Subject: Plug-in power supply for our new PoE switch

We make network switches one rack unit high. The new one powers cameras and phones over their data cables, and needs a plug-in 1000 W mains supply. Two sit side by side. If one fails, a technician swaps it by hand, without tools or loose parts, while the other carries the load. We need 20,000 a year.

It takes 100 to 240 V AC through a standard C14 inlet, drawing at most 12 A, and gives 54 V DC nominal (52 to 56 V) at up to 19 A. Two must share the load. IEC 62368-1 applies, with at least 6.4 mm creepage between mains and output.

The switch is fixed. Each bay is 112.5 mm wide and 41.65 mm high inside, and bay centres are 123 mm apart. Seen from the front, M3 threads in the chassis face lie 61.5 mm either side of the bay's centre, the right one 27.5 mm above the bay floor and the left one 16.8 mm. A key on the left wall, 2 mm wide and 0.9 mm high, starts 230 mm behind the chassis face, 8 mm above the floor. Your half of our blade connector (55.2 x 9 mm) must end 244 mm behind that face, centred 29.9 mm above the floor and 5.7 mm right of centre. Mating takes up to 80 N.

Air enters at the rear, at up to 35 °C, and must leave at the front. Full power must continue if any one moving part of the cooling stops. In service, nothing but the cord may stand more than 20 mm in front of the chassis face. Technicians pull hard, so allow 200 N. Keep it under 1.8 kg, for one-handed work above head height.

We aim for a factory cost of 110 euros. Our contract maker is a sheet-metal and electronics assembly firm. It has no plastics moulding, and we won't pay for moulds.

# The design

**What the bay and the load ask**

The output is 54 V x 19 A, or 1026 W. I allow 136 W of loss on low mains. At 100 V that makes 1162 / 100 = 11.6 A, inside the 12 A limit only at a power factor above 0.97. Carrying 136 W away with a 20 K rise takes 136 / (1.15 x 1005 x 20) = 5.9 l/s of air.

The mechanical cases are 200 N on the grip and 80 N on the connector. The height rules everything else: a body 41.2 mm high leaves 0.45 mm of play in the bay, so every screw in the case must lie flush.

**A connector 30 mm above the floor**

The tall parts need a board near the floor. The main board's top is at 6.6 mm, and the boost choke on it reaches 39.1 mm. A connector on that board would be centred at about 11 mm, far too low. Raising the whole board to suit the connector would leave 15 mm for parts over 30 mm tall.

So a small output board hangs under the cover on two 15 mm brass spacers. Two tinned copper bus bars, 17.2 mm between shoulders, carry the 19 A up to it. Bars and spacers together are also meant to take the 80 N. Cable between the boards would carry the current but not the force.

**Moving the air through a full-height case**

Fans at the rear would have to share the wall with the connector. It leaves about 33 mm on one side and 22 mm on the other, too little for a 40 mm fan. The fans therefore go at the front and draw the air through.

Two fans side by side would fill 80 of the 110 mm between the walls, and a stopped one would let the other draw air straight back through it. Two in series take one 40 mm square, and either still pulls through the whole module.

Floor and cover leave only 39.4 mm between them, so a 40 mm fan doesn't fit. I cut a window in the floor and let the fans sink into it, 0.2 mm short of the underside. A stamped bracket holds them 21 mm behind the panel and forms the duct to the vents.

Air would take the open lane between the two long heat sinks. A folded film guide shuts that lane and sends the air through the fins. A 12 mm hole in it feeds the boost choke.

**Three sinks from one profile**

All three heat sinks are sawn from one 6063 extrusion, 33 x 17 mm with eight fins, in lengths of 99, 72 and 36 mm. One die serves the cost aim. Device screws sit at the heights of the fin gaps, so the drill breaks out between fins.

The sinks are to be earthed, two of them through board tracks not yet in the model. Devices on the mains side are therefore fully moulded types, with no live metal back.

**Keeping mains off the steel**

Soldered leads end 2.6 mm above the steel floor, and the boost choke comes within 1.3 mm of the cover. Moulded trays are ruled out, so 0.4 mm flame-retardant polycarbonate film, cut on steel-rule dies, lines the base and the cover. On the main board a strip 7 mm wide without copper is to part mains from output. The fans' leads belong to the output side, so they pass the mains parts in an insulating sleeve.

**A case from coil**

Base, cover, panel and fan bracket are galvanised steel from progressive dies, which 20,000 sets a year can carry. The cover is 0.8 mm and the rest 1.0 mm. Sheet of 1.5 mm throughout would add nearly 0.4 kg and break the mass limit.

A full countersunk M3 head needs (5.6 - 3) / 2 = 1.3 mm of depth, more than the sheet has. The screws have undercut heads in cones 0.6 mm deep, and where they join sheet to sheet, their threads are in extruded collars.

**Pulling it out by hand**

A fixed loop with 21 mm of finger room and a 4 mm bar would stand 26 mm from the chassis face, past the limit. A folding one hangs flat in service. It is a 4 mm C45 rod bent to a U, with legs 56.5 mm apart, pinned in two slotted brass posts. Swung out, it leaves 52.5 x 21 mm beyond the posts, enough for two fingers.

With 200 N spread along the bar, bending is 200 x 56.5 / 8 = 1410 N·mm. Over a section modulus of 6.3 mm³ that gives about 225 MPa, which C45 bears, yielding at 340 MPa when normalised. Spring pins turn with the rod and rub in the posts, so the handle stays where it is put.

**Fixing to the given threads**

A latch would need a catch that the chassis lacks. Captive thumbscrews use the threads that are there. A spring holds each screw back, with its tip flush with the ear, until the chassis thread draws it in 4 mm. Home, it reaches 4 mm past the ear.

At 123 mm between bays, the ears of neighbouring modules share one strip. The right ear therefore occupies the upper part and the left ear the lower, 0.7 mm apart in height. A slot in the base's left wall takes the key. An upside-down module stops on the key, and its screws would miss the threads by 3 mm.

**Bought parts**

Fans, inlet, connector, semiconductors, standoffs and all screws but the thumbscrews come from catalogues. Wound parts are bought to specification. The panel and boards follow their cut-outs and hole patterns.

**Order of assembly**

1. Screw devices and pads to the sinks, and the connector and spacers to the output board. Solder the three boards together in a fixture and test them.
2. Flare the empty ferrules into the ears, then add springs, thumbscrews and retaining washers. Fit bracket, handle, fans, inlet and lamp to the panel.
3. Press the standoffs into the base, lay in the liner and screw the boards down.
4. Connect the mains wires, lower the front in and screw it from below. Glue the sleeve with the fan leads to the liner.
5. Lower the cover, slide its lip 8 mm forward under the panel's flange, and drive the case screws. Test earth bond and insulation, then label.

**Check against the brief**

- Bay, 41.65 x 112.5 mm: met if folding adds under 0.4 mm. 41.2 mm high, and 112.1 mm wide over the side label.
- Connector, key, threads and bay spacing: met. The connector ends 244 mm behind the chassis face, 29.9 mm up and 5.7 mm right, and a 3 mm slot takes the 2 mm key. Neighbouring modules clear each other by 0.7 mm at the ears, or 0.25 mm if one is lifted by its full play in the bay.
- Front projection: met. 15 mm of the 20 mm allowed, from the chassis face to a loosened thumbscrew's head, the farthest point with the handle folded.
- No tools, no loose parts: met by two captive, knurled thumbscrews.
- Mass: met by estimate, 1.6 kg against 1.8 kg.
- Output and sharing: to be tested. Swap under load: not yet met. A shorted output diode would pull down both modules, so a blocking MOSFET must be added. The output is set to droop from 54.4 V by 50 mV an ampere, to 53.45 V at 19 A. The controller's firmware, which also switches the output on, is still to be written.
- Input current: 11.6 A by estimate, to be tested. The inlet's 15 A rating is North American. The usual international rating is 10 A, so approval for other 100 V markets must be confirmed.
- Cooling: to be tested. I estimate 8.5 l/s, and 6.5 l/s with one fan stopped. The bridge rectifier is the hot spot, with junctions near 126 °C on one fan at 100 V.
- Creepage: 7 mm planned on the main board, against 6.4 mm; its copper isn't drawn yet. Approval to IEC 62368-1 is to be tested, above all at the boost choke, which relies on film under the cover.
- Pull of 200 N: met by rod and posts (15 MPa at the pin holes, where the brass yields above 120 MPa), to be tested for the panel. The inner post pulls between top screws 84.5 mm apart, so the sheet will flex there. A hook at the middle of the bar would stress it twice as much as a hand, past its normalised yield point, so use with a hook would need a thicker or hardened rod.
- Connector force of 80 N: to be tested on the soldered assembly.
- Cost: not costed; quotes are needed. One sink profile, film in place of mouldings, coil-fed stampings and catalogue parts serve it.

design.py (build123d, millimetres) builds the pieces and their assembly, and ends with product, the parts list, where each made piece names the folder of its shop programs. Its other words: bodies: what moves as one, the first standing still; joins: how the copies of a body hold; joints: a tree, each at 0 in the pose drawn; holds_by: the pair that keeps a setting, or hand, or load; stops: copies that meet at the end of a range; springs: their two ends; cables: drawn only; order: each copy with the way it comes from, and how far; show: about six seconds of the product at work; part_of: the larger machine; yearly: how many are made in a year; spec: the ratings, loads, sizes and flows of such a product; turn: leaves its place by turning; tools: tool points with their payload. Part 1 of 2:

FILE: design.py
"""Hot-swap supply for a network switch: 100-240 V AC in, 54 V 19 A out. The front is at x = 0."""
import math
from collections import namedtuple

from build123d import *


# Case: every inside bend radius is one thickness
LENGTH, WIDTH, HEIGHT = 240, 112, 41.2  # a 1U chassis of 1 mm sheet is 41.65 high inside
SHEET, COVER_T = 1, 0.8
WALL_H = HEIGHT - SHEET
COVER_W = WIDTH - 2 * SHEET - 0.1
COVER_FLAT_W = COVER_W - 4 * COVER_T
COVER_FLANGE, COVER_FLANGE_X = 9, (12.5, 235.2)
LIP_X, LIP_ANGLE, LIP_STEP_X = 2.5, 35, 10.4  # the cover's front lip steps down under the panel's flange
LIP_NOTCH = (17, 36.5, 9.8)  # room for the earth lug: from y, to y, back to x
REAR_X = LENGTH - COVER_T
REAR_W, REAR_Z = COVER_W - 0.3, 1.2
TAB_Y, TAB_W, TAB_H, TAB_SCREW_Z = 42, 10, 9, 5.5  # the base's tabs behind the rear wall
TAB_ROOT, RELIEF = REAR_X - 3 * SHEET, 1.5
PANEL_FLANGE = 10
PANEL_FOOT_W, PANEL_NECK = 107.6, 3.5  # the lower flange lies inside the base
EAR_Y, EAR_PAST, EAR_R = WIDTH / 2 + 10, 5, 2  # the near ear reaches from the top past its screw, the far one from the foot
KEY_L, KEY_W, KEY_Z = 12, 3, 8  # a slot in the far wall takes the bay's key, which stops a module that is upside down
VENT, VENT_PITCH = 4.8, 6
CSK_D, CSK_HOLE = 5.6, 4.4
CSK_DEPTH = (CSK_D - CSK_HOLE) / 2
M3, M3_CLEAR, COLLAR_H = 3, 3.4, 1  # a tapped collar holds 3.6 to 4 pitches

# Screws
FLANGE_SCREW_X, FLANGE_SCREW_Y, EARTH_Y = 6, (47.8, -36.7), 31
FOOT_SCREW_Y = (36.7, 7.5, -36.7)
SIDE_SCREW_X, SIDE_SCREW_Z = [16.2 + 95 * k for k in range(3)], HEIGHT - 5  # the far side mirrors the near one
SINK_SCREW_X, SINK_SCREW_Y = (28.7, 91.3), 14.7
PLUG_Y = -5.7
SPACERS = [(223.2, PLUG_Y + side * 21.3) for side in (1, -1)]
TOP_SCREWS = [(x, SINK_SCREW_Y) for x in SINK_SCREW_X] + SPACERS

# Handle
POST_D, POST_L, POST_Z = 7, 13.5, HEIGHT - 8
HANDLE_Y, HANDLE_SPAN = -20.75, 56.5
POST_Y = [HANDLE_Y + side * HANDLE_SPAN / 2 for side in (1, -1)]
PIVOT, POST_BORE = 8.6, 4.2
POST_FLOOR, POST_SLOT_TOP, POST_SLOT_R, POST_CHAMFER = PIVOT - 2.7, 1.6, 1.6, 0.4
ROD_D, HANDLE_TAIL, ROD_CHAMFER = 4, 2, 0.5
HANDLE_REACH, HANDLE_BEND = 28, 8
HANDLE_RANGE = [-10, 91]
PIN_D, PIN_L = 1.5, 8  # the spring pins turn with the handle and rub in the posts, so that it stays put
PIN_SPRING = 0.05

# Captive thumbscrews, M3 into the host; upside down they miss its threads by 3
THUMB_Y, THUMB_Z = 61.5, (27.5, 16.8)
EARS = [(-THUMB_Y, THUMB_Z[0]), (THUMB_Y, THUMB_Z[1])]
KNOB_D, KNOB_H, KNOB_CHAMFER, KNOB_SLOT = 7.4, 3, 0.3, 0.8
KNURL, KNURL_RIBS = 0.18, 24
NECK_D, TRAVEL = 2.4, 4
FERRULE_D, FERRULE_L, FERRULE_SHANK, FERRULE_BORE = 6.8, 7, 5.4, 4.3
EAR_HOLE, FLARE = FERRULE_SHANK + 0.1, 0.5  # the shank is flared into a countersink behind the ear
POCKET_DEPTH, FERRULE_LIP, FERRULE_LIP_D = 2.5, 0.8, 3.1
RETAINER_D, RETAINER_BORE, RETAINER_T = 4, 2.5, 0.4  # split, and pushed over the thread onto the neck behind the lip
NECK_L = TRAVEL + POCKET_DEPTH + FERRULE_LIP + RETAINER_T  # screwed home, the thread begins 0.3 inside the ear
THREAD_L = TRAVEL + FERRULE_L + SHEET - NECK_L  # let go, the tip is flush with the ear
SPRING_D, SPRING_WIRE, SPRING_FREE, SPRING_L = 3.9, 0.3, 8, TRAVEL + POCKET_DEPTH

# Mains inlet, IEC 60320 C14
INLET_Y, INLET_Z, INLET_FLANGE = 31.2, HEIGHT - 16.5, (30.5, 24, 3)
INLET_CUT, INLET_DEPTH, INLET_TAB = (27.5, 20), 17, 7
INLET_PINS = [(-7, -2), (7, -2), (0, 2)]  # live, neutral, earth, seen from the cord
LAMP_Y, LAMP_Z, LAMP_HOLE = 50.5, 27, 3.1
WASHER_T, LUG_T, LUG_REACH = 0.4, 0.8, 11  # under the earth screw

# Two 40 mm fans in series, sunk into a window of the floor, on a bracket that is also their duct
FAN, FAN_T, FAN_PITCH, FAN_BORE, FAN_HUB, FAN_WASHER = 40, 20, 32, 37.4, 22, 0.5
FAN_X, FAN_Z, FAN_PLAY = 22, (HEIGHT - COVER_T) / 2, 0.3
FAN_WINDOW = (SHEET + 2 * FAN_T + FAN_WASHER + 2 * FAN_PLAY, FAN + 2 * FAN_PLAY)
FAN_WINDOW_AT = (FAN_X - SHEET - FAN_PLAY + FAN_WINDOW[0] / 2, HANDLE_Y)
BRACKET_W, BRACKET_SPAN, BRACKET_H, BRACKET_BORE = 44, 65.5, 38, 37  # the legs reach from the floor to the cover's lip
BRACKET_D, BRACKET_LIP, BRACKET_TAB = FAN_X - SHEET, 49, 18
BRACKET_STEP = FAN_X - PANEL_FLANGE - 0.5  # from here on they stand on the panel's lower flange

# The fans' leads belong to the output: a flat sleeve, glued to the liner, takes them past the mains side
SLEEVE_X, SLEEVE_Z, SLEEVE_W, SLEEVE_T, SLEEVE_WALL, SLEEVE_PITCH = (58, 190), 25, 11, 2.2, 0.5, 1.2

# Boards
PCB, STANDOFF_D, STANDOFF_H, SPACER_H, MOUNT_HOLE = 1.6, 4.2, 5, 15, 3.2
BOARD_Z = STANDOFF_H + PCB
BOARD_X, BOARD_Y, BOARD_NOTCH = (12, 234), 52.5, (68, 3)
STANDOFFS = [(124, 47), (17, 9), (72, -33), (193, -48), (201.5, 21.5)]
OUT_OUTLINE = [(198, -52), (238.5, -52), (238.5, 24), (206, 24), (206, 17), (195, 17), (195, 6), (191, 6), (191, -43), (198, -43)]  # clear of the standoffs' screws
OUT_Z = HEIGHT - COVER_T - SPACER_H
STACK_H = OUT_Z - PCB - BOARD_Z
CARD_W, CARD_H, CARD_GAP, CARD_ROWS = 32, 31, 4, (4.5, 7.04)
PITCH, TAIL, PIN_HOLE, LEAD_HOLE, CAN_HOLE, BAR_HOLE = 2.54, 1.4, 1, 1.6, 2, 2.1
LINER_T, LINER_H, LINER_HOLE = 0.4, 31, 6
SLEEVE_Y = SHEET + LINER_T + SLEEVE_T / 2 - WIDTH / 2
TOP_LINER_X, COVER_SLIDE = (68, 189), 8
BAR_W, BAR_LEG, BAR_PITCH = 10, 1.5, 3.5
MAINS_PADS, MAINS_HOLE = [(29, 28), (31, 39)], 2.1
FAN_PLUGS, SENSOR_PLUGS, LAMP_PLUG, WIRE_PITCH = [(205, -48), (217, -48)], [(195.7, 2.6), (199.7, 8.3)], (199.7, 13.9), 2

# Output connector, the maker's own pattern: two 54 V blades, two returns, five signal pins
PLUG_X, PLUG_W, PLUG_H = (228, 245), 55.2, 9
PLUG_BLADES, PLUG_SIGNALS, BLADE_W = (17.5, 11, -11, -17.5), [PITCH * (2 - k) for k in range(5)], 5.4
PLUG_TAILS = [(x, y + side * 1.6) for y in PLUG_BLADES for side in (1, -1) for x in (3, 6.5)]
PLUG_END, SOCKET_D, SOCKET_DEPTH, FUNNEL = 24.6, 3.2, 10, 1  # each end has a socket for a guide pin of the host's floating plug
PLUG_INSERTS, INSERT_L = [(3.5, side * PLUG_END) for side in (1, -1)], 5.5  # and a threaded insert, screwed to the board
PLUG_WINDOW = (PLUG_W + 1, PLUG_H + 1)

# Heat sinks, all of one profile: start x, device face y, turn, length, foot screws, cover screws
SINK_CLEAR = 0.8  # under the cover and its recess; washers fill it at the cover screws
SINK_H = HEIGHT - COVER_T - SINK_CLEAR - BOARD_Z
SINK_W, SINK_SPINE, SINK_AXIS, SINK_STEP, SINK_STEP_H = 17, 6.5, 3.5, 1, 2.6
FIN, FINS, FIN_PITCH, SINK_THREAD = 1, 8, 4.2, 6
FIN_GAPS = [SINK_H - FIN / 2 - FIN_PITCH * (k + 0.5) for k in range(FINS - 1)]
PAD_T, PAD_Z, PAD_END, DEVICE_WASHER = 0.3, (2, 32), 1.3, 0.6
SINK_X = 24
SINKS = {"PFC": (SINK_X, SINK_SCREW_Y + SINK_AXIS, 0, 99, (7, 81), [x - SINK_X for x in SINK_SCREW_X]),
         "Inverter": (103, -34, 0, 72, (18.5, 53.5), ()),
         "Rectifier": (234, 34, 180, 36, (5, 31), ())}

# Power devices. On the mains side they are moulded all round, and have no live back near the earthed sinks and screws
Case = namedtuple("Case", "width height thickness hole_from_top lead_from_back screw_z pins")
THREE_PINS = [(5.45, 0), (0, 0), (-5.45, 0)]
TO3PF = Case(15.5, 26.5, 5.5, 4.5, 3.7, FIN_GAPS[1], THREE_PINS)
TO247 = Case(15.9, 21, 5, 6.2, 2.7, FIN_GAPS[2], THREE_PINS)
GBJ = Case(30, 20, 4.6, 9, 3, FIN_GAPS[3], [(12.5, 0), (2.5, 0), (-5, 0), (-12.5, 0)])  # + ~ ~ - from the left of its marked face
DEVICES = {"Q1": ("PFC", 22, TO3PF), "Q2": ("PFC", 39.5, TO3PF), "D2": ("PFC", 57, TO3PF), "D1": ("PFC", 82, GBJ),
           **{f"Q{3 + k}": ("Inverter", 9.75 + 17.5 * k, TO3PF) for k in range(4)},
           "D3": ("Rectifier", 9.25, TO247), "D4": ("Rectifier", 26.75, TO247)}
SENSORS = {"D1": 0, "D3": 90}  # a thermistor lies under each of these devices' screws, turned so far from upright

# Air guide: it shuts the open lane between two sinks, so that the air goes through their fins and the mains filter
GUIDE_FRONT, GUIDE_GAP = 70, 0.2
GUIDE_X, GUIDE_H = SINKS["Inverter"][0], SINK_H - GUIDE_GAP
GUIDE_Y = (SINKS["PFC"][1] - SINK_W, SINKS["Inverter"][1] - SINK_SPINE)
GUIDE_HOLE, GUIDE_HOLE_AT = 12, (-13, 24)  # cools the boost choke

# Labels, left blank; the rating label lies in a recess
LABEL_T = 0.1
RATING_LABEL, RATING_LABEL_X = ((54, 74.5), 2), 145.3
RECESS, RECESS_R, RECESS_H = (55.5, 76), 2.5, 0.3
SIDE_LABEL, SIDE_LABEL_AT = ((61.5, 26), 1), (204.3, 17.5)

UP, DOWN = (Align.CENTER, Align.CENTER, Align.MIN), (Align.CENTER, Align.CENTER, Align.MAX)


def seat(x, y, z, out):
    return Plane((x, y, z), z_dir=out).location


def grid(columns, rows, pitch, y=0, z=0):
    return [(y + pitch * (i - (columns - 1) / 2), z + pitch * (j - (rows - 1) / 2)) for i in range(columns) for j in range(rows)]


def sink_place(name):
    x, y, turn = SINKS[name][:3]
    return Location((x, y, BOARD_Z), turn)


def on_board(x, y, turn=0):
    return Location((x, y, BOARD_Z), turn)


def devices_on(name):
    return [(x, case) for sink, x, case in DEVICES.values() if sink == name]


def device_face(ref):
    """The mouth of its screw hole: z looks out of the device, and x up."""
    sink, x, case = DEVICES[ref]
    return sink_place(sink) * Plane((x, PAD_T + case.thickness, case.screw_z), x_dir=(0, 0, 1), z_dir=(0, 1, 0)).location


SIDE_SEATS = [seat(x, side * WIDTH / 2, SIDE_SCREW_Z, (0, side, 0)) for side in (-1, 1) for x in SIDE_SCREW_X]
REAR_SEATS = [seat(LENGTH, y, TAB_SCREW_Z, (1, 0, 0)) for y in (-TAB_Y, TAB_Y)]
FLANGE_SEATS = [Pos(FLANGE_SCREW_X, y, HEIGHT) for y in FLANGE_SCREW_Y]
BRACKET_SEATS = [seat(0, y, FAN_Z, (-1, 0, 0)) for y in POST_Y]
FOOT_SEATS = [seat(FLANGE_SCREW_X, y, 0, (0, 0, -1)) for y in FOOT_SCREW_Y]
TOP_SEATS = [Pos(x, y, HEIGHT) for x, y in TOP_SCREWS]
EARTH_SEAT = Pos(FLANGE_SCREW_X, EARTH_Y, HEIGHT)
FRONT_VENTS = grid(7, 5, VENT_PITCH, HANDLE_Y, FAN_Z)
PLUG_Z = OUT_Z + PLUG_H / 2
REAR_VENTS = [(y, z) for y, z in grid(17, 6, VENT_PITCH, 0, HEIGHT / 2 - 1)
              if (abs(y - PLUG_Y) > PLUG_W / 2 + 4 or abs(z - PLUG_Z) > PLUG_H / 2 + 4) and math.dist((abs(y), z), (TAB_Y, TAB_SCREW_Z)) > 6.5]
FAN_HOLES = grid(2, 2, FAN_PITCH)

# Leads of the soldered pieces, in pin order, and the board holes that take them
FILTER_PINS = [(-5, 8), (5, 8), (-5, -8), (5, -8)]
BOOST_PINS = [(9, 7), (-9, 7)]
RESONANT_PINS = [(0, -8), (0, 8)]
TRANSFORMER_PINS = [(-14, -12), (-14, 12)] + [(14, 6.5 * (k - 2.5)) for k in range(6)]
STANDBY_PINS = [(x, 5 * (1.5 - k)) for x in (-8.75, 8.75) for k in range(4)]
CAN_PINS = [(5, 0), (-5, 0)]
BAR_PINS = [(BAR_PITCH * k, 0) for k in (-1, 0, 1)]
CARD_PINS, STACK_PINS = grid(7, 2, PITCH), grid(1, 4, PITCH)
SOLDERED = {
    **{ref: (sink_place(sink) * Pos(x, PAD_T + case.lead_from_back, 0), case.pins, LEAD_HOLE) for ref, (sink, x, case) in DEVICES.items()},
    "L1": (on_board(60.5, 39.5), FILTER_PINS, LEAD_HOLE), "L2": (on_board(87.5, 39.5), FILTER_PINS, LEAD_HOLE),
    "L3": (on_board(86, -13), BOOST_PINS, LEAD_HOLE), "L4": (on_board(168.5, -2), RESONANT_PINS, LEAD_HOLE),
    "T1": (on_board(177.5, 31.5), TRANSFORMER_PINS, LEAD_HOLE), "T3": (on_board(192, -33), STANDBY_PINS, PIN_HOLE),
    "C1": (on_board(141.5, -8.5), CAN_PINS, CAN_HOLE), "C2": (on_board(141.5, 22.5), CAN_PINS, CAN_HOLE),
    "J2": (on_board(85, -44), CARD_PINS, PIN_HOLE), "J3": (on_board(201, -6), STACK_PINS, PIN_HOLE),
    "J4": (on_board(209, 5), BAR_PINS, BAR_HOLE), "J5": (on_board(209, -17), BAR_PINS, BAR_HOLE)}
SINK_FEET = [sink_place(name) * Pos(x, -SINK_AXIS, 0) for name in SINKS for x in SINKS[name][4]]
CARD_HOLES = [(-x, CARD_ROWS[y > 0]) for x, y in CARD_PINS]


def pads(ref):
    place, pins, _ = SOLDERED[ref]
    return [tuple((place * Pos(x, y)).position)[:2] for x, y in pins]


def notched(y):
    """Outline of the main board and its liner, with room for the fans."""
    (front, rear), (notch_x, notch_y) = BOARD_X, BOARD_NOTCH
    return [(front, notch_y), (notch_x, notch_y), (notch_x, -y), (rear, -y), (rear, y), (front, y)]


def bent(points, t, radius=None):
    """Section of a bent sheet, along its middle line."""
    with BuildSketch() as section:
        with BuildLine():
            FilletPolyline(*points, radius=(radius or t) + t / 2)
        trace(line_width=t)
    return section.sketch


def block(x, y, z, mode=Mode.ADD):
    with Locations((min(x), min(y), min(z))):
        Box(abs(x[1] - x[0]), abs(y[1] - y[0]), abs(z[1] - z[0]), align=Align.MIN, mode=mode)


def countersinks(seats, t):
    with Locations(*seats):
        Cone(CSK_HOLE / 2, CSK_D / 2, CSK_DEPTH, align=DOWN, mode=Mode.SUBTRACT)
        Cylinder(CSK_HOLE / 2, t, align=DOWN, mode=Mode.SUBTRACT)


def tapped_collars(seats, depth, t):
    """Extruded M3 holes in a sheet that lies depth under the screw heads."""
    with Locations(*[place * Pos(0, 0, -depth) for place in seats]):
        Cylinder((M3 + t) / 2, t + COLLAR_H, align=DOWN)
        Cylinder(M3 / 2, t + COLLAR_H, align=DOWN, mode=Mode.SUBTRACT)


def leads(pins, top, d=1.3):
    with Locations(*[(x, y, top) for x, y in pins]):
        Cylinder(d / 2, top + PCB + TAIL, align=DOWN)


def make_base():
    side, mid = (WIDTH - SHEET) / 2, SHEET / 2
    with BuildPart() as base:
        with BuildSketch(Plane.YZ.offset(SHEET)):
            add(bent([(-side, WALL_H), (-side, mid), (side, mid), (side, WALL_H)], SHEET))
        extrude(amount=LENGTH - SHEET)
        fillet(base.edges().filter_by(Axis.Y).group_by(Axis.Z)[-1].group_by(Axis.X)[0], RELIEF)
        for y in (-TAB_Y, TAB_Y):
            block((TAB_ROOT, LENGTH), (y - TAB_W / 2 - RELIEF, y + TAB_W / 2 + RELIEF), (0, SHEET), Mode.SUBTRACT)
            with BuildSketch(Plane.XZ.offset(-y)):
                add(bent([(TAB_ROOT, mid), (REAR_X - mid, mid), (REAR_X - mid, TAB_H)], SHEET))
            extrude(amount=TAB_W / 2, both=True)
            fillet(base.edges(Select.LAST).filter_by(Axis.X).group_by(Axis.Z)[-1], SHEET)
        with BuildSketch():
            with Locations(FAN_WINDOW_AT):
                RectangleRounded(*FAN_WINDOW, 0.5)
            with Locations(*STANDOFFS):
                Circle(STANDOFF_D / 2)
        extrude(amount=SHEET, mode=Mode.SUBTRACT)
        with BuildSketch(Plane.XZ.offset(-WIDTH / 2)):
            with Locations((LENGTH, KEY_Z)):
                SlotOverall(2 * KEY_L, KEY_W)
        extrude(amount=SHEET, mode=Mode.SUBTRACT)
        countersinks(SIDE_SEATS + FOOT_SEATS, SHEET)
        tapped_collars(REAR_SEATS, COVER_T, SHEET)
    return base.part


def make_cover():
    top, side, back = HEIGHT - COVER_T / 2, (COVER_W - COVER_T) / 2, LENGTH - COVER_T / 2
    step = LIP_STEP_X + SHEET / math.tan(math.radians(LIP_ANGLE))
    with BuildPart() as cover:
        with BuildSketch(Plane.XZ):
            add(bent([(LIP_X, top - SHEET), (LIP_STEP_X, top - SHEET), (step, top), (back, top), (back, REAR_Z)], COVER_T))
        extrude(amount=REAR_W / 2, both=True)
        for sign in (1, -1):
            block((0, LENGTH - 3 * COVER_T), (sign * COVER_FLAT_W / 2, sign * WIDTH), (0, HEIGHT), Mode.SUBTRACT)
        chamfer(cover.edges().filter_by(Axis.X).group_by(Axis.Z)[0], SHEET)
        with BuildSketch(Plane.YZ.offset(COVER_FLANGE_X[0])):
            add(bent([(-side, HEIGHT - COVER_FLANGE), (-side, top), (side, top), (side, HEIGHT - COVER_FLANGE)], COVER_T))
        extrude(amount=COVER_FLANGE_X[1] - COVER_FLANGE_X[0])
        block((0, LIP_NOTCH[2]), LIP_NOTCH[:2], (0, HEIGHT), Mode.SUBTRACT)
        for z, mode in ((HEIGHT - COVER_T, Mode.ADD), (HEIGHT, Mode.SUBTRACT)):
            with BuildSketch(Plane((RATING_LABEL_X, 0, z))):
                RectangleRounded(RECESS[0] + 2 * RECESS_H, RECESS[1] + 2 * RECESS_H, RECESS_R + RECESS_H)
            extrude(amount=-RECESS_H, taper=45, mode=mode)
        with BuildSketch(Plane.YZ.offset(REAR_X)):
            with Locations(*REAR_VENTS):
                RectangleRounded(VENT, VENT, 0.5)
            with Locations((PLUG_Y, PLUG_Z)):
                RectangleRounded(*PLUG_WINDOW, 0.5)
        extrude(amount=COVER_T, mode=Mode.SUBTRACT)
        countersinks(TOP_SEATS + REAR_SEATS, COVER_T)
        tapped_collars(SIDE_SEATS, (WIDTH - COVER_W) / 2, COVER_T)
        tapped_collars(FLANGE_SEATS, SHEET, COVER_T)
    return cover.part


def ear_outline(y, z):
    """From the flange's relief round to the panel's side."""
    side, up = WIDTH / 2, -math.copysign(1, y)
    neck, top, past = HEIGHT / 2 + up * (HEIGHT / 2 - PANEL_NECK), HEIGHT / 2 + up * (HEIGHT / 2 - SHEET), z - up * EAR_PAST
    return [(-up * u, v) for u, v in ((side, neck), (side + RELIEF, neck), (side + RELIEF, top), (EAR_Y, top), (EAR_Y, past), (side, past))]


def make_front_panel():
    mid, top, foot = SHEET / 2, HEIGHT - SHEET / 2, 1.5 * SHEET
    with BuildPart() as panel:
        with BuildSketch(Plane.XZ):
            add(bent([(PANEL_FLANGE, top), (mid, top), (mid, foot), (PANEL_FLANGE, foot)], SHEET))
        extrude(amount=WIDTH / 2, both=True)
        for sign in (1, -1):
            block((0, PANEL_FLANGE), (sign * PANEL_FOOT_W / 2, sign * WIDTH), (0, PANEL_NECK), Mode.SUBTRACT)
        fillet(panel.edges().filter_by(Axis.Z).group_by(Axis.X)[-1], EAR_R)
        with BuildSketch(Plane.YZ) as ears:
            for y, z in EARS:
                Polygon(*ear_outline(y, z), align=None)
            fillet([v for v in ears.vertices() if abs(v.X) > EAR_Y - 1], EAR_R)
        extrude(amount=SHEET)
        with BuildSketch(Plane.YZ):
            with Locations(*FRONT_VENTS):
                RectangleRounded(VENT, VENT, 0.5)
            with Locations((INLET_Y, INLET_Z)):
                RectangleRounded(*INLET_CUT, 1)
            for d, places in ((EAR_HOLE, EARS), (M3_CLEAR, [(y, POST_Z) for y in POST_Y]), (LAMP_HOLE, [(LAMP_Y, LAMP_Z)])):
                with Locations(*places):
                    Circle(d / 2)
        extrude(amount=SHEET, mode=Mode.SUBTRACT)
        with Locations(*[seat(SHEET, y, z, (1, 0, 0)) for y, z in EARS]):
            Cone(EAR_HOLE / 2, EAR_HOLE / 2 + FLARE, FLARE, align=DOWN, mode=Mode.SUBTRACT)
        countersinks(FLANGE_SEATS + BRACKET_SEATS + [EARTH_SEAT], SHEET)
        tapped_collars(FOOT_SEATS, SHEET, SHEET)
    return panel.part

def make_fan_bracket():
    """The fans lie under z = 0, the feet reach up to the panel."""
    mid, leg, foot = SHEET / 2, (BRACKET_W - SHEET) / 2, BRACKET_D - SHEET / 2
    with BuildPart() as bracket:
        with BuildSketch(Plane.YZ):
            add(bent([(-BRACKET_SPAN / 2, foot), (-leg, foot), (-leg, mid), (leg, mid), (leg, foot), (BRACKET_SPAN / 2, foot)], SHEET))
        extrude(amount=BRACKET_H / 2, both=True)
        Box(FAN, FAN - SHEET, SHEET, align=UP)
        Hole(BRACKET_BORE / 2, SHEET)
        with GridLocations(BRACKET_H, BRACKET_SPAN, 2, 2):
            Box(BRACKET_H - BRACKET_TAB, BRACKET_SPAN - BRACKET_LIP, BRACKET_D, align=UP, mode=Mode.SUBTRACT)
        block((-BRACKET_H / 2, SHEET - BRACKET_H / 2), (-BRACKET_SPAN, BRACKET_SPAN), (BRACKET_STEP, BRACKET_D), Mode.SUBTRACT)
        tapped_collars([Pos(0, y - HANDLE_Y, BRACKET_D) for y in POST_Y] + [seat(x, y, 0, (0, 0, -1)) for x, y in FAN_HOLES], 0, SHEET)
    return bracket.part


def make_handle_post():
    """Stands on z = 0; the slot opens toward -x and to the end."""
    with BuildPart() as post:
        Cylinder(POST_D / 2, POST_L, align=UP)
        chamfer(post.edges().filter_by(GeomType.CIRCLE), POST_CHAMFER)
        Hole(M3 / 2, POST_L)
        with Locations((0, 0, POST_FLOOR)):
            Cylinder(POST_BORE / 2, POST_L, align=UP, mode=Mode.SUBTRACT)
        with Locations((0, 0, PIVOT)):
            Cylinder(POST_BORE / 2, POST_D, rotation=(0, 90, 0), mode=Mode.SUBTRACT)
            Cylinder(PIN_D / 2, POST_D, rotation=(90, 0, 0), mode=Mode.SUBTRACT)
        with BuildSketch(Plane.YZ.offset(POST_SLOT_TOP)):
            with Locations((0, POST_FLOOR + POST_L / 2)):
                RectangleRounded(POST_BORE, POST_L, POST_SLOT_R)
        extrude(amount=-POST_D, mode=Mode.SUBTRACT)
    return post.part


def make_handle():
    """Hangs from its pivot, the y axis."""
    y = HANDLE_SPAN / 2
    with BuildPart() as handle:
        with BuildLine(Plane.YZ):
            FilletPolyline((-y, HANDLE_TAIL), (-y, -HANDLE_REACH), (y, -HANDLE_REACH), (y, HANDLE_TAIL), radius=HANDLE_BEND)
        with BuildSketch(Plane((0, -y, HANDLE_TAIL))):
            Circle(ROD_D / 2)
        sweep()
        chamfer(handle.edges().group_by(Axis.Z)[-1], ROD_CHAMFER)
        Cylinder(PIN_D / 2, HANDLE_SPAN + 2 * ROD_D, rotation=(90, 0, 0), mode=Mode.SUBTRACT)
    return handle.part


def make_thumbscrew():
    """The head stands on z = 0."""
    with BuildPart() as screw:
        Cylinder(KNOB_D / 2, KNOB_H, align=UP)
        chamfer(screw.edges().filter_by(GeomType.CIRCLE), KNOB_CHAMFER)
        with PolarLocations(KNOB_D / 2 + 0.3 - KNURL, KNURL_RIBS):
            Cylinder(0.3, KNOB_H, align=UP, mode=Mode.SUBTRACT)
        Cylinder(NECK_D / 2, NECK_L, align=DOWN)
        with Locations((0, 0, -NECK_L)):
            Cylinder(M3 / 2, THREAD_L, align=DOWN)
        chamfer(screw.edges().sort_by(Axis.Z)[0], KNOB_CHAMFER)
        with Locations((0, 0, KNOB_H)):
            Box(KNOB_D, KNOB_SLOT, KNOB_SLOT, align=DOWN, mode=Mode.SUBTRACT)
    return screw.part


def make_ferrule(blank=False):
    """Stands on the ear, z = 0. The blank has a straight shank."""
    flare = FLARE + (EAR_HOLE - FERRULE_SHANK) / 2
    with BuildPart() as ferrule:
        Cylinder(FERRULE_D / 2, FERRULE_L, align=UP)
        chamfer(ferrule.edges().sort_by(Axis.Z)[-1], KNOB_CHAMFER)
        Cylinder(FERRULE_SHANK / 2, SHEET, align=DOWN)
        if not blank:
            with Locations((0, 0, -SHEET)):
                Cone(FERRULE_SHANK / 2 + flare, FERRULE_SHANK / 2, flare, align=UP)
                Cone(FERRULE_BORE / 2 + 1.1 * flare, FERRULE_BORE / 2, 1.1 * flare, align=UP, mode=Mode.SUBTRACT)
        Hole(FERRULE_BORE / 2, FERRULE_L)
        with BuildSketch(Plane.XY.offset(FERRULE_L - POCKET_DEPTH)):
            Circle(FERRULE_BORE / 2)
            Circle(FERRULE_LIP_D / 2, mode=Mode.SUBTRACT)
        extrude(amount=-FERRULE_LIP)
    return ferrule.part


def make_tube(outer, inner, length):
    with BuildPart() as tube:
        Cylinder(outer / 2, length, align=UP)
        Hole(inner / 2, length)
    return tube.part


def make_spring():
    return make_tube(SPRING_D, SPRING_D - 2 * SPRING_WIRE, SPRING_L)


def sink_section():
    """The devices lie on y = 0; the foot steps back from their leads."""
    with BuildSketch() as section:
        Polygon((0, SINK_STEP_H), (0, SINK_H), (-SINK_SPINE, SINK_H), (-SINK_SPINE, 0), (-SINK_STEP, 0), (-SINK_STEP, SINK_STEP_H), align=None)
        with Locations(*[(-SINK_W / 2, SINK_H - FIN / 2 - k * FIN_PITCH) for k in range(FINS)]):
            Rectangle(SINK_W, FIN)
        fillet([v for v in section.vertices() if v.X < -SINK_STEP - 1], 0.4)
    return section.sketch


def make_sink(name):
    length, feet, tops = SINKS[name][3:]
    with BuildPart() as sink:
        with BuildSketch(Plane.YZ):
            add(sink_section())
        extrude(amount=length)
        with Locations(*[seat(x, 0, case.screw_z, (0, 1, 0)) for x, case in devices_on(name)]):
            Hole(M3 / 2, SINK_W)
        with Locations(*[seat(x, -SINK_AXIS, 0, (0, 0, -1)) for x in feet], *[Pos(x, -SINK_AXIS, SINK_H) for x in tops]):
            Hole(M3 / 2, SINK_THREAD)
            Hole(2.5 / 2, SINK_THREAD + 1.5)
    return sink.part


def make_pfc_sink():
    return make_sink("PFC")


def make_inverter_sink():
    return make_sink("Inverter")


def make_rectifier_sink():
    return make_sink("Rectifier")


def pad_plan(name):
    """Outline and holes of a sink's pad, which lies under all its devices."""
    edges = [x + side * (case.width / 2 + PAD_END) for x, case in devices_on(name) for side in (-1, 1)]
    return corners((min(edges), max(edges)), PAD_Z), [(x, case.screw_z) for x, case in devices_on(name)]


def make_pad(name):
    outline, holes = pad_plan(name)
    return make_flat(outline, [(MOUNT_HOLE, holes)], PAD_T)


def make_pfc_pad():
    return make_pad("PFC")


def make_inverter_pad():
    return make_pad("Inverter")


def make_rectifier_pad():
    return make_pad("Rectifier")


def make_bus_bar():
    with BuildPart() as bar:
        with BuildSketch(Plane.XZ) as plan:
            with Locations((0, STACK_H / 2)):
                Rectangle(BAR_W, STACK_H)
                with Locations(*BAR_PINS):
                    Rectangle(BAR_LEG, STACK_H + 2 * (PCB + TAIL))
                Circle(M3 / 2, mode=Mode.SUBTRACT)
            fillet(plan.vertices().group_by(Axis.Y)[0] + plan.vertices().group_by(Axis.Y)[-1], 0.5)
        extrude(amount=SHEET / 2, both=True)
    return bar.part


def make_flat(outline, holes, t=PCB):
    with BuildPart() as flat:
        with BuildSketch() as plan:
            Polygon(*outline, align=None)
            fillet(plan.vertices(), 1)
            for d, places in holes:
                with Locations(*places):
                    Circle(d / 2, mode=Mode.SUBTRACT)
        extrude(amount=t)
    return flat.part


def corners(x, y):
    return [(x[0], y[0]), (x[1], y[0]), (x[1], y[1]), (x[0], y[1])]


MAIN_MOUNTS = STANDOFFS + [tuple(foot.position)[:2] for foot in SINK_FEET]
CARD_OUTLINE = corners((-CARD_W / 2, CARD_W / 2), (0, CARD_H))
PLUG_POWER = [(PLUG_X[0] + x, PLUG_Y + y) for x, y in PLUG_TAILS]
PLUG_SCREWS = [(PLUG_X[0] + x, PLUG_Y + y) for x, y in PLUG_INSERTS]
PLUG_SIGNAL = [(PLUG_X[0] + 3, PLUG_Y + y) for y in PLUG_SIGNALS]


def make_main_board():
    return make_flat(notched(BOARD_Y), [(MOUNT_HOLE, MAIN_MOUNTS), (MAINS_HOLE, MAINS_PADS)] + [(SOLDERED[ref][2], pads(ref)) for ref in SOLDERED])


def make_control_card():
    return make_flat(CARD_OUTLINE, [(PIN_HOLE, CARD_HOLES)])


def make_output_board():
    return make_flat(OUT_OUTLINE, [(MOUNT_HOLE, SPACERS + PLUG_SCREWS), (LEAD_HOLE, PLUG_POWER), (PIN_HOLE, PLUG_SIGNAL)] + [(SOLDERED[ref][2], pads(ref)) for ref in ("J3", "J4", "J5")])


def make_liner():
    side, mid = WIDTH / 2 - SHEET - LINER_T / 2, LINER_T / 2
    with BuildPart() as liner:
        with BuildSketch(Plane.YZ.offset(BOARD_X[0])):
            add(bent([(-side, LINER_H - SHEET), (-side, mid), (side, mid), (side, LINER_H - SHEET)], LINER_T, SHEET))
        extrude(amount=BOARD_X[1] - BOARD_X[0])
        block((0, BOARD_NOTCH[0]), (-WIDTH, BOARD_NOTCH[1]), (0, HEIGHT), Mode.SUBTRACT)
        with Locations(*STANDOFFS):
            Hole(LINER_HOLE / 2, LINER_T)
    return liner.part


def top_liner_outline():
    """Cut away over the earthed sinks."""
    (front, rear), (x, y, _, length), (near_x, near_y, _, near_length) = TOP_LINER_X, SINKS["PFC"][:4], SINKS["Inverter"][:4]
    near_notch = [(near_x - 1, -BOARD_Y), (near_x - 1, near_y + 1), (near_x + near_length + 1, near_y + 1), (near_x + near_length + 1, -BOARD_Y)]
    return [(front, -BOARD_Y), *near_notch, (rear, -BOARD_Y), (rear, BOARD_Y), (front, BOARD_Y), *corners((front, x + length + 1), (y + 2, y - SINK_W - 1))]


def make_top_liner():
    return make_flat(top_liner_outline(), [], LINER_T)


def make_air_guide():
    """Its leg lies on the PFC sink's fins, its wall on the inverter sink's end."""
    x, y = GUIDE_X - LINER_T / 2, GUIDE_Y[0] - LINER_T / 2
    with BuildPart() as guide:
        with BuildSketch():
            add(bent([(GUIDE_FRONT, y), (x, y), (x, GUIDE_Y[1])], LINER_T, SHEET))
        extrude(amount=GUIDE_H)
        with Locations(seat(GUIDE_X, *GUIDE_HOLE_AT, (1, 0, 0))):
            Hole(GUIDE_HOLE / 2, LINER_T)
    return guide.part


def make_label(size, radius):
    with BuildPart() as label:
        with BuildSketch():
            RectangleRounded(*size, radius)
        extrude(amount=LABEL_T)
    return label.part


def make_rating_label():
    return make_label(*RATING_LABEL)


def make_side_label():
    return make_label(*SIDE_LABEL)


# Bought parts, to their outer sizes; windings, washer teeth and the wires' plugs are left off
def cross_recess(z):
    with Locations((0, 0, z)), PolarLocations(0, 2, angular_range=180):
        Wedge(0.7, 1.6, 0.7, -1.15, 0, 1.85, 0.7, rotation=(90, 0, 0), align=(Align.CENTER, Align.MAX, Align.CENTER), mode=Mode.SUBTRACT)


def make_flat_screw(length):
    with BuildPart() as screw:
        Cone(CSK_HOLE / 2, CSK_D / 2, CSK_DEPTH, align=DOWN)
        Cylinder(M3 / 2, length, align=DOWN)
        cross_recess(0)
    return screw.part


def make_pan_screw(length, washer=0):
    with BuildPart() as screw:
        Cylinder(2.8, 2.4, align=UP)
        fillet(screw.edges().sort_by(Axis.Z)[-1], 1.2)
        if washer:
            Cylinder(3.5, washer, align=DOWN)
        Cylinder(M3 / 2, length, align=DOWN)
        cross_recess(2.4)
    return screw.part


def make_cap_screw(length):
    with BuildPart() as screw:
        Cylinder(5.5 / 2, M3, align=UP)
        Cylinder(M3 / 2, length, align=DOWN)
        with BuildSketch(Plane.XY.offset(M3)):
            RegularPolygon(2.5 / 2, 6, major_radius=False)
        extrude(amount=-1.6, mode=Mode.SUBTRACT)
    return screw.part


def make_hexagon(height):
    with BuildPart() as hexagon:
        Cylinder(3.25, height, align=UP)
        chamfer(hexagon.edges().filter_by(GeomType.CIRCLE), 0.45)
        with BuildSketch():
            RegularPolygon(5.5 / 2, 6, major_radius=False, rotation=30)
            Circle(M3 / 2, mode=Mode.SUBTRACT)
        extrude(amount=height, mode=Mode.INTERSECT)
    return hexagon.part


def make_ring_lug():
    with BuildPart() as lug:
        Cylinder(3.3, LUG_T, align=UP)
        block((0, LUG_REACH - 4), (-1.7, 1.7), (0, LUG_T))
        Hole(MOUNT_HOLE / 2, LUG_T)
        with BuildSketch(Plane.YZ.offset(LUG_REACH)):
            with Locations((0, 2)):
                Circle(2)
                Circle(2 - LUG_T, mode=Mode.SUBTRACT)
        extrude(amount=-4.8)
    return lug.part


def make_retainer():
    with BuildPart() as washer:
        add(make_tube(RETAINER_D, RETAINER_BORE, RETAINER_T))
        block((0, RETAINER_D), (-0.15, 0.15), (0, RETAINER_T), Mode.SUBTRACT)
    return washer.part


def make_sleeve():
    with BuildPart() as sleeve:
        with BuildSketch(Plane.YZ):
            SlotOverall(SLEEVE_W, SLEEVE_T, rotation=90)
            SlotOverall(SLEEVE_W - 2 * SLEEVE_WALL, SLEEVE_T - 2 * SLEEVE_WALL, rotation=90, mode=Mode.SUBTRACT)
        extrude(amount=SLEEVE_X[1] - SLEEVE_X[0])
    return sleeve.part


def make_inlet():
    """The cord plugs in from +z. C14: recess 24.25 x 16.3, pins 2 x 4, the earth pin 3 longer."""
    face, floor = INLET_FLANGE[2], INLET_FLANGE[2] - 18.2
    with BuildPart() as inlet:
        with BuildSketch():
            RectangleRounded(*INLET_FLANGE[:2], 1.5)
        extrude(amount=face)
        with BuildSketch():
            RectangleRounded(INLET_CUT[0] - 0.3, INLET_CUT[1] - 0.3, 1.5)
        extrude(amount=-INLET_DEPTH)
        with BuildSketch(Plane.XY.offset(face)):
            Polygon((-12.125, -8.15), (12.125, -8.15), (12.125, 3.3), (7.3, 8.15), (-7.3, 8.15), (-12.125, 3.3), align=None)
        extrude(amount=floor - face, mode=Mode.SUBTRACT)
        for (x, y), length in zip(INLET_PINS, (14.5, 14.5, 17.5)):
            block((x - 1, x + 1), (y - 2, y + 2), (floor, floor + length))
            block((x - 0.4, x + 0.4), (y - 2.4, y + 2.4), (-INLET_DEPTH, -INLET_DEPTH - INLET_TAB))
        for side in (1, -1):
            with BuildSketch(Plane.XZ):
                Polygon(*[(side * (INLET_CUT[0] / 2 + x), -SHEET - z) for x, z in ((-0.5, 0.05), (0.6, 0.05), (-0.5, 7))], align=None)
            extrude(amount=4, both=True)
    return inlet.part


def make_lamp():
    with BuildPart() as lamp:
        Cylinder(1.5, 5.2, align=UP)
        fillet(lamp.edges().sort_by(Axis.Z)[-1], 1.4)
        Cylinder(1.9, 1, align=UP)
        with GridLocations(PITCH, 0, 2, 1):
            Box(0.5, 0.5, 4, align=DOWN)
    return lamp.part


def make_fan_frame():
    """Air leaves toward -z, past the struts."""
    with BuildPart() as frame:
        with BuildSketch():
            RectangleRounded(FAN, FAN, 3.5)
            Circle(FAN_BORE / 2, mode=Mode.SUBTRACT)
            with Locations(*FAN_HOLES):
                Circle(3.5 / 2, mode=Mode.SUBTRACT)
        extrude(amount=FAN_T)
        with BuildSketch():
            Circle(FAN_HUB / 2)
            with PolarLocations((FAN_HUB + FAN_BORE) / 4, 4):
                Rectangle((FAN_BORE - FAN_HUB) / 2 + 1, 1.5)
        extrude(amount=2.5)
    return frame.part


def make_fan_rotor():
    with BuildPart() as rotor:
        with Locations((0, 0, FAN_T / 2 + 1.2)):
            with PolarLocations(FAN_BORE / 2 - 5, 5):
                Box(10, 19, 0.9, rotation=(55, 0, 0))
            Cylinder(FAN_BORE / 2 - 0.6, FAN_T - 3.4, mode=Mode.INTERSECT)
            Cylinder(FAN_HUB / 2, FAN_T - 3.4)
    return rotor.part


def make_device(case):
    """Stands on its leads with its back toward -y."""
    top = case.screw_z + case.hole_from_top
    with BuildPart() as device:
        block((-case.width / 2, case.width / 2), (-case.lead_from_back, case.thickness - case.lead_from_back), (top - case.height, top))
        with Locations(seat(0, 0, case.screw_z, (0, 1, 0))):
            Hole(3.6 / 2, case.thickness)
        leads(case.pins, top - case.height)
    return device.part


def make_ring_choke(d, width, pins, turn):
    """A wound ring core, upright on its base."""
    with BuildPart() as choke:
        with Locations(Location((0, 0, d / 2 + 0.5), turn)):
            Cylinder(d / 2, width, rotation=(90, 0, 0))
            Cylinder(d / 6, width, rotation=(90, 0, 0), mode=Mode.SUBTRACT)
        fillet(choke.edges().filter_by(GeomType.CIRCLE), d / 8)
        Box(d - 4, width, 2, rotation=(0, 0, turn), align=UP)
        leads(pins, 0)
    return choke.part


def make_ferrite(length, width, height, pins):
    """Two PQ core halves round an upright winding, on the bobbin's pin rails."""
    with BuildPart() as core:
        block((-length / 3, length / 3), (-width / 2, width / 2), (2, height))
        block((-length, length), (-0.42 * width, 0.42 * width), (0.2 * height, 0.85 * height), Mode.SUBTRACT)
        Cylinder(0.4 * width, 0.85 * height, align=UP)
        Box(length, width - 2, 2, align=UP)
        leads(pins, 0)
    return core.part


def make_standby_transformer():
    """A flat EFD20 core round a lying winding."""
    with BuildPart() as core:
        block((-10, 10), (-10, 10), (2, 8.7))
        Box(13.5, 15, 10.5, align=UP)
        Box(21, 20, 2, align=UP)
        leads(STANDBY_PINS, 0, 0.7)
    return core.part


def make_bulk_capacitor():
    with BuildPart() as can:
        Cylinder(15, 30, align=UP)
        fillet(can.edges().filter_by(GeomType.CIRCLE), 1)
        leads(CAN_PINS, 0, 1.7)
    return can.part


def make_card_header():
    with BuildPart() as header:
        Box(7 * PITCH, 2 * PITCH, PITCH, align=UP)
        for (x, y), (_, z) in zip(CARD_PINS, CARD_HOLES):
            block((x - 0.3, x + 0.3), (y - 0.3, y + 0.3), (-PCB - TAIL, z))
            block((x - 0.3, x + 0.3), (y + 0.3, -CARD_GAP - PCB - TAIL), (z - 0.3, z + 0.3))
    return header.part


def make_stack_header():
    with BuildPart() as header:
        with Locations((0, 0, 0), (0, 0, STACK_H - PITCH)):
            Box(PITCH, 4 * PITCH, PITCH, align=UP)
        leads(STACK_PINS, STACK_H + PCB + TAIL, 0.8)
    return header.part


PLUG_L, PLUG_MOUTH, PLUG_MOUTH_W = PLUG_X[1] - PLUG_X[0], 8, 41.4


def make_connector_contacts():
    """The return blades mate first, the enable pin last."""
    with BuildPart() as contacts:
        for y in PLUG_BLADES:
            block((2, PLUG_L - (2.5 if y > 0 else 1.5)), (y - BLADE_W / 2, y + BLADE_W / 2), (PLUG_H / 2 - 0.4, PLUG_H / 2 + 0.4))
        for y, back in zip(PLUG_SIGNALS, (3.5, 3.5, 5, 3.5, 3.5)):
            block((2.5, PLUG_L - back), (y - 0.4, y + 0.4), (PLUG_H / 2 - 0.4, PLUG_H / 2 + 0.4))
        leads(PLUG_TAILS, PLUG_H / 2)
        leads([(3, y) for y in PLUG_SIGNALS], PLUG_H / 2, 0.7)
    return contacts.part


def make_connector_housing():
    with BuildPart() as housing:
        block((0, PLUG_L), (-PLUG_W / 2, PLUG_W / 2), (0, PLUG_H))
        block((PLUG_L - PLUG_MOUTH, PLUG_L), (-PLUG_MOUTH_W / 2, PLUG_MOUTH_W / 2), (1.5, PLUG_H - 1.5), Mode.SUBTRACT)
        chamfer(housing.faces().sort_by(Axis.X)[-1].inner_wires()[0].edges(), FUNNEL)
        with Locations(*[seat(PLUG_L, side * PLUG_END, PLUG_H / 2, (1, 0, 0)) for side in (1, -1)]):
            CounterSinkHole(SOCKET_D / 2, SOCKET_D / 2 + FUNNEL, SOCKET_DEPTH, 90)
        with Locations(*PLUG_INSERTS):
            Hole(M3 / 2, INSERT_L)
        add(make_connector_contacts(), mode=Mode.SUBTRACT)
    return housing.part

if __name__ == "__main__":
    def at(*refs):
        return [SOLDERED[ref][0] for ref in refs]

    def front(x, y, z):
        """Looking out of the panel, with x up."""
        return Plane((x, y, z), x_dir=(0, 0, 1), z_dir=(-1, 0, 0)).location

    short_flat, long_flat, short_pan = make_flat_screw(4), make_flat_screw(6), make_pan_screw(6)
    to3pf, device_screw = make_device(TO3PF), make_pan_screw(12, DEVICE_WASHER)
    fans = [seat(FAN_X + k * FAN_T, HANDLE_Y, FAN_Z, (1, 0, 0)) for k in range(2)]
    under_flange = EARTH_SEAT * Rot(180, 0, 90)
    upright, on_sink = Rot(90, 180, 0), Pos(0, PAD_T) * Rot(90, 0, 0)
    assembly = Compound(children=[
        Pos() * make_base(),  # Base-1
        Pos() * make_cover(),  # Cover-1
        Pos() * make_front_panel(),  # Front panel-1
        *[place * short_flat for place in FOOT_SEATS + FLANGE_SEATS + SIDE_SEATS + REAR_SEATS + BRACKET_SEATS],  # Case screw
        *[place * long_flat for place in TOP_SEATS],  # Cover screw
        Pos(RATING_LABEL_X, 0, HEIGHT - RECESS_H) * make_rating_label(),  # Rating label-1
        Pos(SIDE_LABEL_AT[0], -WIDTH / 2, SIDE_LABEL_AT[1]) * Rot(90, 0, 0) * make_side_label(),  # Side label-1
        *[front(0, y, POST_Z) * make_handle_post() for y in POST_Y],  # Handle post
        Pos(-PIVOT, HANDLE_Y, POST_Z) * make_handle(),  # Handle-1
        *[seat(-PIVOT, y - PIN_L / 2, POST_Z, (0, 1, 0)) * make_tube(PIN_D + PIN_SPRING, PIN_D - 0.6, PIN_L) for y in POST_Y],  # Handle pin
        *[seat(SHEET, y, POST_Z, (1, 0, 0)) * short_pan for y in POST_Y],  # Post screw, thread lock
        *[front(0, y, z) * make_ferrule() for y, z in EARS],  # Ferrule
        *[front(POCKET_DEPTH - FERRULE_L, y, z) * make_spring() for y, z in EARS],  # Spring
        *[front(-FERRULE_L - TRAVEL, y, z) * make_thumbscrew() for y, z in EARS],  # Thumbscrew
        *[front(SHEET - THREAD_L, y, z) * make_retainer() for y, z in EARS],  # Retaining washer
        front(0, INLET_Y, INLET_Z) * Rot(0, 0, -90) * make_inlet(),  # Mains inlet-1
        front(SHEET + 1, LAMP_Y, LAMP_Z) * make_lamp(),  # Status LED-1
        EARTH_SEAT * long_flat,  # Earth screw-1
        under_flange * Pos(0, 0, SHEET) * make_tube(6, MOUNT_HOLE, WASHER_T),  # Toothed washer-1
        under_flange * Pos(0, 0, SHEET + WASHER_T) * make_ring_lug(),  # Earth lug-1
        under_flange * Pos(0, 0, SHEET + WASHER_T + LUG_T) * make_hexagon(2.4),  # Earth nut-1
        front(FAN_X, HANDLE_Y, FAN_Z) * make_fan_bracket(),  # Fan bracket-1
        *[place * make_fan_frame() for place in fans],  # Fan frame
        *[place * make_fan_rotor() for place in fans],  # Fan rotor
        *[fans[1] * Pos(x, y, FAN_T) * make_tube(7, MOUNT_HOLE, FAN_WASHER) for x, y in FAN_HOLES],  # Flat washer
        *[fans[1] * Pos(x, y, FAN_T + FAN_WASHER) * make_cap_screw(45) for x, y in FAN_HOLES],  # Fan screw, thread lock
        Pos(SLEEVE_X[0], SLEEVE_Y, SLEEVE_Z) * make_sleeve(),  # Lead sleeve-1
        *[Pos(x, y) * make_tube(STANDOFF_D, M3, STANDOFF_H) for x, y in STANDOFFS],  # Standoff
        Pos(0, 0, SHEET) * make_liner(),  # Liner-1
        Pos(0, 0, HEIGHT - COVER_T - RECESS_H - LINER_T) * make_top_liner(),  # Top liner-1
        Pos(0, 0, STANDOFF_H) * make_main_board(),  # Main board-1
        *[on_board(x, y) * short_pan for x, y in STANDOFFS],  # Board screw, thread lock
        sink_place("PFC") * make_pfc_sink(),  # PFC heat sink-1
        sink_place("Inverter") * make_inverter_sink(),  # Inverter heat sink-1
        sink_place("Rectifier") * make_rectifier_sink(),  # Rectifier heat sink-1
        *[place * Pos(0, 0, -PCB) * Rot(180, 0, 0) * short_pan for place in SINK_FEET],  # Sink screw, thread lock
        *[Pos(x, SINK_SCREW_Y, BOARD_Z + SINK_H) * make_tube(9, 4.3, SINK_CLEAR) for x in SINK_SCREW_X],  # Sink washer
        Pos(0, 0, BOARD_Z + GUIDE_GAP) * make_air_guide(),  # Air guide-1
        *[place * to3pf for place in at("Q1", "Q2")],  # PFC MOSFET
        SOLDERED["D2"][0] * to3pf,  # Boost diode-1
        SOLDERED["D1"][0] * make_device(GBJ),  # Bridge rectifier-1
        *[place * to3pf for place in at("Q3", "Q4", "Q5", "Q6")],  # Inverter MOSFET
        *[place * make_device(TO247) for place in at("D3", "D4")],  # Output diode
        sink_place("PFC") * on_sink * make_pfc_pad(),  # PFC thermal pad-1
        sink_place("Inverter") * on_sink * make_inverter_pad(),  # Inverter thermal pad-1
        sink_place("Rectifier") * on_sink * make_rectifier_pad(),  # Rectifier thermal pad-1
        *[device_face(ref) * Rot(0, 0, turn) * make_ring_lug() for ref, turn in SENSORS.items()],  # Temperature sensor
        *[device_face(ref) * Pos(0, 0, DEVICE_WASHER + (LUG_T if ref in SENSORS else 0)) * device_screw for ref in DEVICES],  # Device screw, thread lock
        *[place * make_ring_choke(24, 15, FILTER_PINS, 90) for place in at("L1", "L2")],  # Filter choke
        SOLDERED["L3"][0] * make_ring_choke(32, 22, BOOST_PINS, 0),  # PFC choke-1
        SOLDERED["L4"][0] * make_ferrite(21, 22, 22, RESONANT_PINS),  # Resonant choke-1
        SOLDERED["T1"][0] * make_ferrite(36, 41, 32, TRANSFORMER_PINS),  # Transformer-1
        SOLDERED["T3"][0] * make_standby_transformer(),  # Standby transformer-1
        *[place * make_bulk_capacitor() for place in at("C1", "C2")],  # Bulk capacitor
        SOLDERED["J2"][0] * make_card_header(),  # Card header-1
        SOLDERED["J2"][0] * Pos(0, -CARD_GAP - PCB, 0) * upright * make_control_card(),  # Control card-1
        SOLDERED["J3"][0] * make_stack_header(),  # Stack header-1
        *[place * make_bus_bar() for place in at("J4", "J5")],  # Bus bar
        Pos(0, 0, OUT_Z - PCB) * make_output_board(),  # Output board-1
        Pos(PLUG_X[0], PLUG_Y, OUT_Z) * make_connector_housing(),  # Output connector-1
        Pos(PLUG_X[0], PLUG_Y, OUT_Z) * make_connector_contacts(),  # Output contacts-1
        *[Pos(x, y, OUT_Z) * make_hexagon(SPACER_H) for x, y in SPACERS],  # Spacer
        *[seat(x, y, OUT_Z - PCB, (0, 0, -1)) * short_pan for x, y in SPACERS],  # Spacer screw, thread lock
        *[seat(x, y, OUT_Z - PCB, (0, 0, -1)) * short_pan for x, y in PLUG_SCREWS],  # Connector screw, thread lock
    ])


def copies(name, first, last=None):
    return [f"{name}-{k}" for k in (range(first, last + 1) if last else range(1, first + 1))]


def put(names, way, travel):
    return {"put": names.split(", ") if isinstance(names, str) else names, "from": way, "travel": travel}


def made(folder, material, finish, **more):
    return {"folder": folder, "material": material, "finish": finish, **more}


def bought(name, material, finish, grams, **more):
    return {"bought": name, "material": material, "finish": finish, "grams": grams, **more}


def thread(male, start, end, at=(0, 0)):
    return {"male": male, "d": M3, "pitch": 0.5, "from": [*at, start], "to": [*at, end]}


def flat_screw(length, finish):
    return bought(f"countersunk screw M3 x {length}, cross recess, undercut head, thread lock", "steel", finish, 0.1 + 0.05 * length, threads=[thread(True, -CSK_DEPTH, -length)])


def wire(d, colour, *points):
    return {"d": d, "finish": colour + " plastic", "through": [["case", list(point), list(way)] for point, way in points]}


def fan_wire(fan, k, colour):
    x, z, lane = FAN_X + fan * FAN_T + 2, SLEEVE_Z + SLEEVE_PITCH * (3.5 - 4 * fan - k), FAN_PLUGS[fan][1] + SLEEVE_PITCH * (4 * fan + k)
    plug = plugged(FAN_PLUGS[fan], k - 1.5)
    return wire(1.1, colour, ((x, HANDLE_Y - FAN / 2, z), NEAR), ((x + 12, SLEEVE_Y, z), REAR), ((SLEEVE_X[1], SLEEVE_Y, z), REAR),
                ((plug[0][0] - 4, lane, OUT_Z + 11), REAR), plug)


def plugged(place, pin, height=6):
    return (place[0] + WIRE_PITCH * pin, place[1], OUT_Z + height), BELOW


def lamp_wire(k, colour):
    """Triple-insulated, since it passes the mains filter."""
    y, z = WIDTH / 2 - 2.8, LAMP_Z + PITCH * (k - 0.5)
    return wire(1, colour, ((SHEET + 5, LAMP_Y, z), REAR), ((22, y, z), REAR), ((191, y, z + 3), REAR), ((196, y - 8, z + 6), NEAR),
                ((196, 28, z + 8), NEAR), plugged(LAMP_PLUG, k - 0.5, 0))


def sensor_wires(k):
    """Triple-insulated; the bridge's pair lies in a bead of silicone on the bulk capacitor."""
    bridge, diode = [(device_face(ref) * Rot(0, 0, turn) * Pos(LUG_REACH - 1, 1.1 * (k - 0.5), 2)).position for ref, turn in SENSORS.items()]
    y, z = 1.1 * k, HEIGHT - 3
    return [wire(1, "white", (bridge, ABOVE), ((112, 25 + y, z), REAR), ((128, 25 + y, z), REAR), ((162, 4 + y, z), REAR), ((190, 3 + y, z), REAR), plugged(SENSOR_PLUGS[0], k - 0.5)),
            wire(1, "white", (diode, FRONT), ((209, 21 + y, z - 4), NEAR), ((203, 12 + y, z - 1), NEAR), plugged(SENSOR_PLUGS[1], k - 0.5))]


def sink_group(name, layers, screws, way):
    steps = [*[put(layer, way, 10) for layer in (f"{name} thermal pad-1", *layers)], put(copies("Device screw, thread lock", *screws), way, 15)]
    return {"group": name, "steps": [{"put": [f"{name} heat sink-1"]}, *steps]}


FRONT, REAR, NEAR, FAR, BELOW, ABOVE = [-1, 0, 0], [1, 0, 0], [0, -1, 0], [0, 1, 0], [0, 0, -1], [0, 0, 1]
STEEL = "galvanised steel DX51D"
FAN_UNIT = "axial fan 40 x 40 x 20, 12 V 8 W, 21000 rpm, 27 CFM 500 Pa, PWM, ball bearings"
PLUG_UNIT = "right-angle blade connector, 4 power contacts 30 A, 5 signal pins, 2 guide sockets, brass M3 inserts, blind-mate"
INLET_TABS = [(INLET_DEPTH + INLET_TAB, INLET_Y - x, INLET_Z + y) for x, y in INLET_PINS]
PFC_DEVICES = copies("PFC MOSFET", 2) + ["Boost diode-1", "Bridge rectifier-1"]
WOUND = copies("Filter choke", 2) + ["PFC choke-1", "Resonant choke-1", "Transformer-1", "Standby transformer-1"] + copies("Bulk capacitor", 2)
